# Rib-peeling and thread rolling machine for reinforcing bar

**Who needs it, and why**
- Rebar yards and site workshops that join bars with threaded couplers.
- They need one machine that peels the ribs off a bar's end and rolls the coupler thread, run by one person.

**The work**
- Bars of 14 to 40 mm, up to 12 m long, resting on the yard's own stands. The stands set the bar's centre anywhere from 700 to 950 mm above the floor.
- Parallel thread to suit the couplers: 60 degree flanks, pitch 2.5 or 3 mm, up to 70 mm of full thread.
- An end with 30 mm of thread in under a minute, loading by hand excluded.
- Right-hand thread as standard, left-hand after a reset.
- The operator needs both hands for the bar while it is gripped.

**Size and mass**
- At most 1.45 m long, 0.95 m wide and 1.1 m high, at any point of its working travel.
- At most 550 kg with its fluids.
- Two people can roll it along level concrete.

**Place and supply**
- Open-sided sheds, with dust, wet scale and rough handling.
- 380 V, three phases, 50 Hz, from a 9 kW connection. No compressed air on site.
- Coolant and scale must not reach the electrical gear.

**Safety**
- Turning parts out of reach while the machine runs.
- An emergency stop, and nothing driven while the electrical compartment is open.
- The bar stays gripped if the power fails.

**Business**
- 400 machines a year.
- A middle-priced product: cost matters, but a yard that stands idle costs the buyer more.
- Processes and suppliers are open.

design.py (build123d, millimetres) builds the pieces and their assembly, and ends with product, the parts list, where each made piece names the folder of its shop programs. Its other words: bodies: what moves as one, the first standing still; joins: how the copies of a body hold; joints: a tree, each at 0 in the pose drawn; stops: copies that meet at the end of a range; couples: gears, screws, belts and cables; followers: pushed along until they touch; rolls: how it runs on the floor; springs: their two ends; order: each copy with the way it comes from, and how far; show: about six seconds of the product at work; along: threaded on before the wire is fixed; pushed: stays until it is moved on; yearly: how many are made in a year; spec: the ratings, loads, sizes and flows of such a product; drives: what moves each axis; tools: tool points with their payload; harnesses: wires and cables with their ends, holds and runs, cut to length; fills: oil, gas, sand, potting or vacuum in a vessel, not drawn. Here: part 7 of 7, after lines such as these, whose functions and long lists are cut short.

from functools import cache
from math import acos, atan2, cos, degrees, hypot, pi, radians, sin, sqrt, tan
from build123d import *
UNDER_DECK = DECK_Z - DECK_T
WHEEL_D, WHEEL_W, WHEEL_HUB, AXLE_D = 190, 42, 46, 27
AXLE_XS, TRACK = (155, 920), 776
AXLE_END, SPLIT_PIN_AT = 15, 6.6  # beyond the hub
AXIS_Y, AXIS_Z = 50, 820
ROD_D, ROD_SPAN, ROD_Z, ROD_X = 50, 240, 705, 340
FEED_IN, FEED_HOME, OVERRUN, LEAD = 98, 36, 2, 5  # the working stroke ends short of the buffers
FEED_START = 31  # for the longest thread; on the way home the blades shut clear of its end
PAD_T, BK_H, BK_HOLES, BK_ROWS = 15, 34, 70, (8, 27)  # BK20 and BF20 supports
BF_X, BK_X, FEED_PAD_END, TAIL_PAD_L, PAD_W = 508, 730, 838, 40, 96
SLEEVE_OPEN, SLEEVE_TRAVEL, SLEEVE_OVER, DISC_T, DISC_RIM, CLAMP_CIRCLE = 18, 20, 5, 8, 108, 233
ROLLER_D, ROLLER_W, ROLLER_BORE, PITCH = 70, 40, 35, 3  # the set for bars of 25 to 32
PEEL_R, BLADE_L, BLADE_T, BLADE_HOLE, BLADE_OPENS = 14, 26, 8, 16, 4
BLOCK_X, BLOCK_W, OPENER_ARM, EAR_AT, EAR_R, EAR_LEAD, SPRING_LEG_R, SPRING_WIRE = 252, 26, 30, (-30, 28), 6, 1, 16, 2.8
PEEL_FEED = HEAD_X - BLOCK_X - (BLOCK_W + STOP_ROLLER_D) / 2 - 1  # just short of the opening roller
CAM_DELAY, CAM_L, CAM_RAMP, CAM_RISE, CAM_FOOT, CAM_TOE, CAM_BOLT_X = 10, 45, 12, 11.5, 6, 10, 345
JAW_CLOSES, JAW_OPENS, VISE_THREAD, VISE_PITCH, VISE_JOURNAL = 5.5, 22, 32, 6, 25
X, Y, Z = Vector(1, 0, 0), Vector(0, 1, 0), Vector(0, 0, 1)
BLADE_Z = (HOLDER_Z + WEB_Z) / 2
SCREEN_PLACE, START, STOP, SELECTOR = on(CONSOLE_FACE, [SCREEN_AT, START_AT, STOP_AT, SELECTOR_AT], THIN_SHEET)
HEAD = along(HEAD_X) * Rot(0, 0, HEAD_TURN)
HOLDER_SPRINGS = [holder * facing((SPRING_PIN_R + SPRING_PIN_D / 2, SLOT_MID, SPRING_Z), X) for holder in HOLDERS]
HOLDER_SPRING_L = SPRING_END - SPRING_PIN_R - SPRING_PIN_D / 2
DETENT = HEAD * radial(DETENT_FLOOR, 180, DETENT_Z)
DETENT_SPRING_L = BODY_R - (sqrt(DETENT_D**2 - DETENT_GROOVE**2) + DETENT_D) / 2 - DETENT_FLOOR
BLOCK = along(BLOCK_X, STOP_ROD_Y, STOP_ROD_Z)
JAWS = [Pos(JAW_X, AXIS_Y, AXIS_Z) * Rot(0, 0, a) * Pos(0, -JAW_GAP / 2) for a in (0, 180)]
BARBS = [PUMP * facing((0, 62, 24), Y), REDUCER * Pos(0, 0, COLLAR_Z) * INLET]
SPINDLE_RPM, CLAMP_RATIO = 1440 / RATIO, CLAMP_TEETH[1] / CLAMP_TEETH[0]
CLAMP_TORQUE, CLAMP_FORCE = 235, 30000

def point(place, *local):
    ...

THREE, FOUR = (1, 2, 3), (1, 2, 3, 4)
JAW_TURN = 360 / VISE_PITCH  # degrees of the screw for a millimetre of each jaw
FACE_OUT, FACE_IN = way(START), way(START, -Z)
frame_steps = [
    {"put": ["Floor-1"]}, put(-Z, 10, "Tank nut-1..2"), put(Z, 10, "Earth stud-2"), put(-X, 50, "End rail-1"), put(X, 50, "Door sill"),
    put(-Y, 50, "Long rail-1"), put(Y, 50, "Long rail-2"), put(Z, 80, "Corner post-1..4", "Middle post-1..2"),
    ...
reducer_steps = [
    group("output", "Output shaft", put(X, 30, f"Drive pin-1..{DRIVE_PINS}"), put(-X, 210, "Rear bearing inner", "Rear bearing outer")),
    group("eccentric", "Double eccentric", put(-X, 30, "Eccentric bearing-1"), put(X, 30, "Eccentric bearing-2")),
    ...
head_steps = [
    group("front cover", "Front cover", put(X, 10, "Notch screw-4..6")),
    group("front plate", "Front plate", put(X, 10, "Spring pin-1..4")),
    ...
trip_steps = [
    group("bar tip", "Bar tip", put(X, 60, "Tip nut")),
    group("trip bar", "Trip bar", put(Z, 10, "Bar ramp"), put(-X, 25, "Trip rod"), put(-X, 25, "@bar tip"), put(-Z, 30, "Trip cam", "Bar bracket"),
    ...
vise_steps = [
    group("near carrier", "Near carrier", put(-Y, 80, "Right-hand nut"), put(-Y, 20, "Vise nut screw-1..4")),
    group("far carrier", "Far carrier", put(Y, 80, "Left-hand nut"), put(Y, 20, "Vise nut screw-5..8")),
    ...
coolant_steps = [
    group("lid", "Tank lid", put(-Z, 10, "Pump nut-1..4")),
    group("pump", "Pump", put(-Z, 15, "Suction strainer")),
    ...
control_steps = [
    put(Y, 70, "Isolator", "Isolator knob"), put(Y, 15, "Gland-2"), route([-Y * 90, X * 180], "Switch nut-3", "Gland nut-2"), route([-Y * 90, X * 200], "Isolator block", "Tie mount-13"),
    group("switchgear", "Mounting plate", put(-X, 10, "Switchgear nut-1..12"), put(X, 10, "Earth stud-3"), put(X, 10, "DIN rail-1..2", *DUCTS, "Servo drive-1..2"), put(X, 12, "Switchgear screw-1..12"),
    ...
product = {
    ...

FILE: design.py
    "followers": [
        # feeding in, the opening roller holds the sleeve back; only when the blades are open does the trip cam swing it clear; at home the closing roller resets it
        {"joint": "stop block", "between": ["Stop block-1", "Trip cam-1"], "toward": -1},
        {"joint": "sleeve", "between": ["Clamp ring-1", "Stop roller-1"], "pushed": True},
        {"joint": "sleeve", "between": ["Sliding sleeve-1", "Stop roller-2"], "pushed": True},
        {"joint": "detent", "between": ["Detent ball-1", "Sliding sleeve-1"], "toward": 1},
        {"joint": "door switch", "between": ["Door plunger-1", "Door-1"], "toward": 1},
        *[{"joint": f"blade {k}", "between": [f"Blade holder-{k}", "Cam disc-1"], "toward": 1} for k in FOUR],
    ],
    "springs": [
        *[{"copy": f"Holder spring-{k}", "from": ["spindle", point(at)], "to": [f"blade {k}", point(at, 0, 0, HOLDER_SPRING_L)]} for k, at in enumerate(HOLDER_SPRINGS, 1)],
        {"copy": "Detent spring-1", "from": ["spindle", point(DETENT)], "to": ["detent", point(DETENT, 0, 0, DETENT_SPRING_L)]},
        {"copy": "Block spring-1", "from": ["frame", point(BLOCK, 0, -SPRING_LEG_R, ROD_X - BLOCK_X + 6)], "to": ["stop block", point(BLOCK, 0, -SPRING_LEG_R, BLOCK_W - 6)]},
    ],
    "drives": [
        # 36.5 N m through 23:1 at 90%
        {"joint": "spindle", "by": ["Motor case-1", "Motor shaft-1"], "rated": 750, "peak": 1500, "speed": round(6 * SPINDLE_RPM), "brake": False},
        # 2.39 N m on a lead of 5 at 90%; with the bushes' friction the seconds of peeling take 1.4 times that, and the whole cycle under 0.8
        {"joint": "feed", "by": ["Servo case-1", "Servo shaft-1"], "rated": 2700, "peak": 8000, "speed": 100, "brake": False},
        # 2.39 N m through 50:1 at 65% is the worm box's rated 76 N m, where the drive's torque limit stands; then the spur stage at 97%
        {"joint": "vise screw", "by": ["Servo case-2", "Servo shaft-2"], "rated": CLAMP_TORQUE, "peak": CLAMP_TORQUE, "speed": round(360 / CLAMP_RATIO), "brake": False},
    ],
    "tools": [
        {"on": "Front cover-1", "at": point(HEAD, 0, 0, BLADE_Z), "payload_kg": 0},
        {"on": "Jaw-1", "at": point(JAWS[0]), "payload_kg": 30},  # its share of a 40 mm bar that lies on stands
    ],
    "fills": [{"in": "Reducer housing-1", "of": "mineral oil", "litres": 0.4}, {"in": "Tank-1", "of": "water", "litres": 12}],
    "rolls": {"along": [1, 0, 0], "wheels": [[f"wheel {k}", f"Wheel-{k}"] for k in FOUR]},  # without brakes: they are chocked at work
    "order": frame_steps + reducer_steps + head_steps + vise_steps + trip_steps + coolant_steps + control_steps,
    "show": [
        # the bar is laid against the shut blades, so the place from which the head starts sets the thread's length
        {"move": {"start button": 2, "feed": FEED_START, "vise screw": -JAW_OPENS * JAW_TURN}, "seconds": 0.7},  # switch on and load
        {"move": {"start button": 0, "vise screw": -5 * JAW_TURN}, "seconds": 0.6},  # clamp
        {"move": {"feed": -PEEL_FEED, "spindle": 270}, "seconds": 0.7, "steady": True},  # peel
        {"move": {"feed": -PEEL_FEED - SLEEVE_OPEN, "sleeve": SLEEVE_OPEN, "spindle": 900}, "seconds": 1.6, "steady": True},  # the blades open
        {"move": {"feed": -PEEL_FEED - CAM_DELAY - CAM_RAMP, "spindle": 945}, "seconds": 0.4, "steady": True},  # the opening roller swings clear
        {"move": {"feed": -FEED_IN, "spindle": 1170, **{f"roller {k}": -270 * 2 * PEEL_R / ROLLER_D for k in THREE}}, "seconds": 0.7, "steady": True},  # roll
        {"move": {"feed": 5, "spindle": 720, **{f"roller {k}": 0 for k in THREE}}, "seconds": 0.9, "steady": True},  # run off in reverse
        {"move": {"feed": FEED_HOME, "sleeve": 0, "spindle": 0}, "seconds": 1.4, "steady": True},  # the blades close
        {"move": {"feed": 0, "vise screw": 0}, "seconds": 0.4},
    ],
    "spec": {
        "size": [1236, TRACK + WHEEL_HUB + 2 * AXLE_END, 996],
        "grams": 450000,
        "volts": 380,
        "watts": 7100,
        "mates": [
            ["Motor shaft-1", "keyed shaft 28"], ["Input shaft-1", "keyed hub 28"], ["Hub-1", "keyed hub 55"], ["Clamp pinion-1", "keyed shaft 25"],
            ["Motor adapter-1", "IEC 112 B5 input"], ["Feed motor mount-1", "servo 80 input"], ["Nut bracket-1", "nut housing 25"],
            ["Feed pad-1", "BK 20 base", [BK_X + sum(BK_ROWS) / 2, AXIS_Y, UNDER_DECK - PAD_T], list(-Z)],
            ["Tail pad-1", "BF 20 base", [BF_X + 10, AXIS_Y, UNDER_DECK - PAD_T], list(-Z)],
            ["Worm box mount-1", "worm box 050 drive"], ["Coolant collar-1", "G3/8 port"], ["Console face-1", "22 hole", point(STOP), FACE_OUT],
        ],
        "work": [  # biting at 0.5, the vees hold 850 N m on a bar of 40; a thinner bar is held by less and takes less, as its radius
            {"drive": "vise screw", "by": "motor", "out": "near jaw", "travel": JAW_OPENS + JAW_CLOSES, "newtons": CLAMP_FORCE, "rated": 1000 * CLAMP_TORQUE},
        ],
        "flows": [{"of": "water", "bar": 0.3, "in": point(BARBS[1], 0, 0, -4), "out": point(HEAD, 0, 0, BLADE_Z), "bore": 4}],
        "loads": [{"joint": "spindle", "newton_metres": 750}, {"joint": "feed", "newtons": 2700}, {"on": "Jaw-1", "newtons": CLAMP_FORCE, "way": list(-Y), "at": point(JAWS[0])}],
    },
}
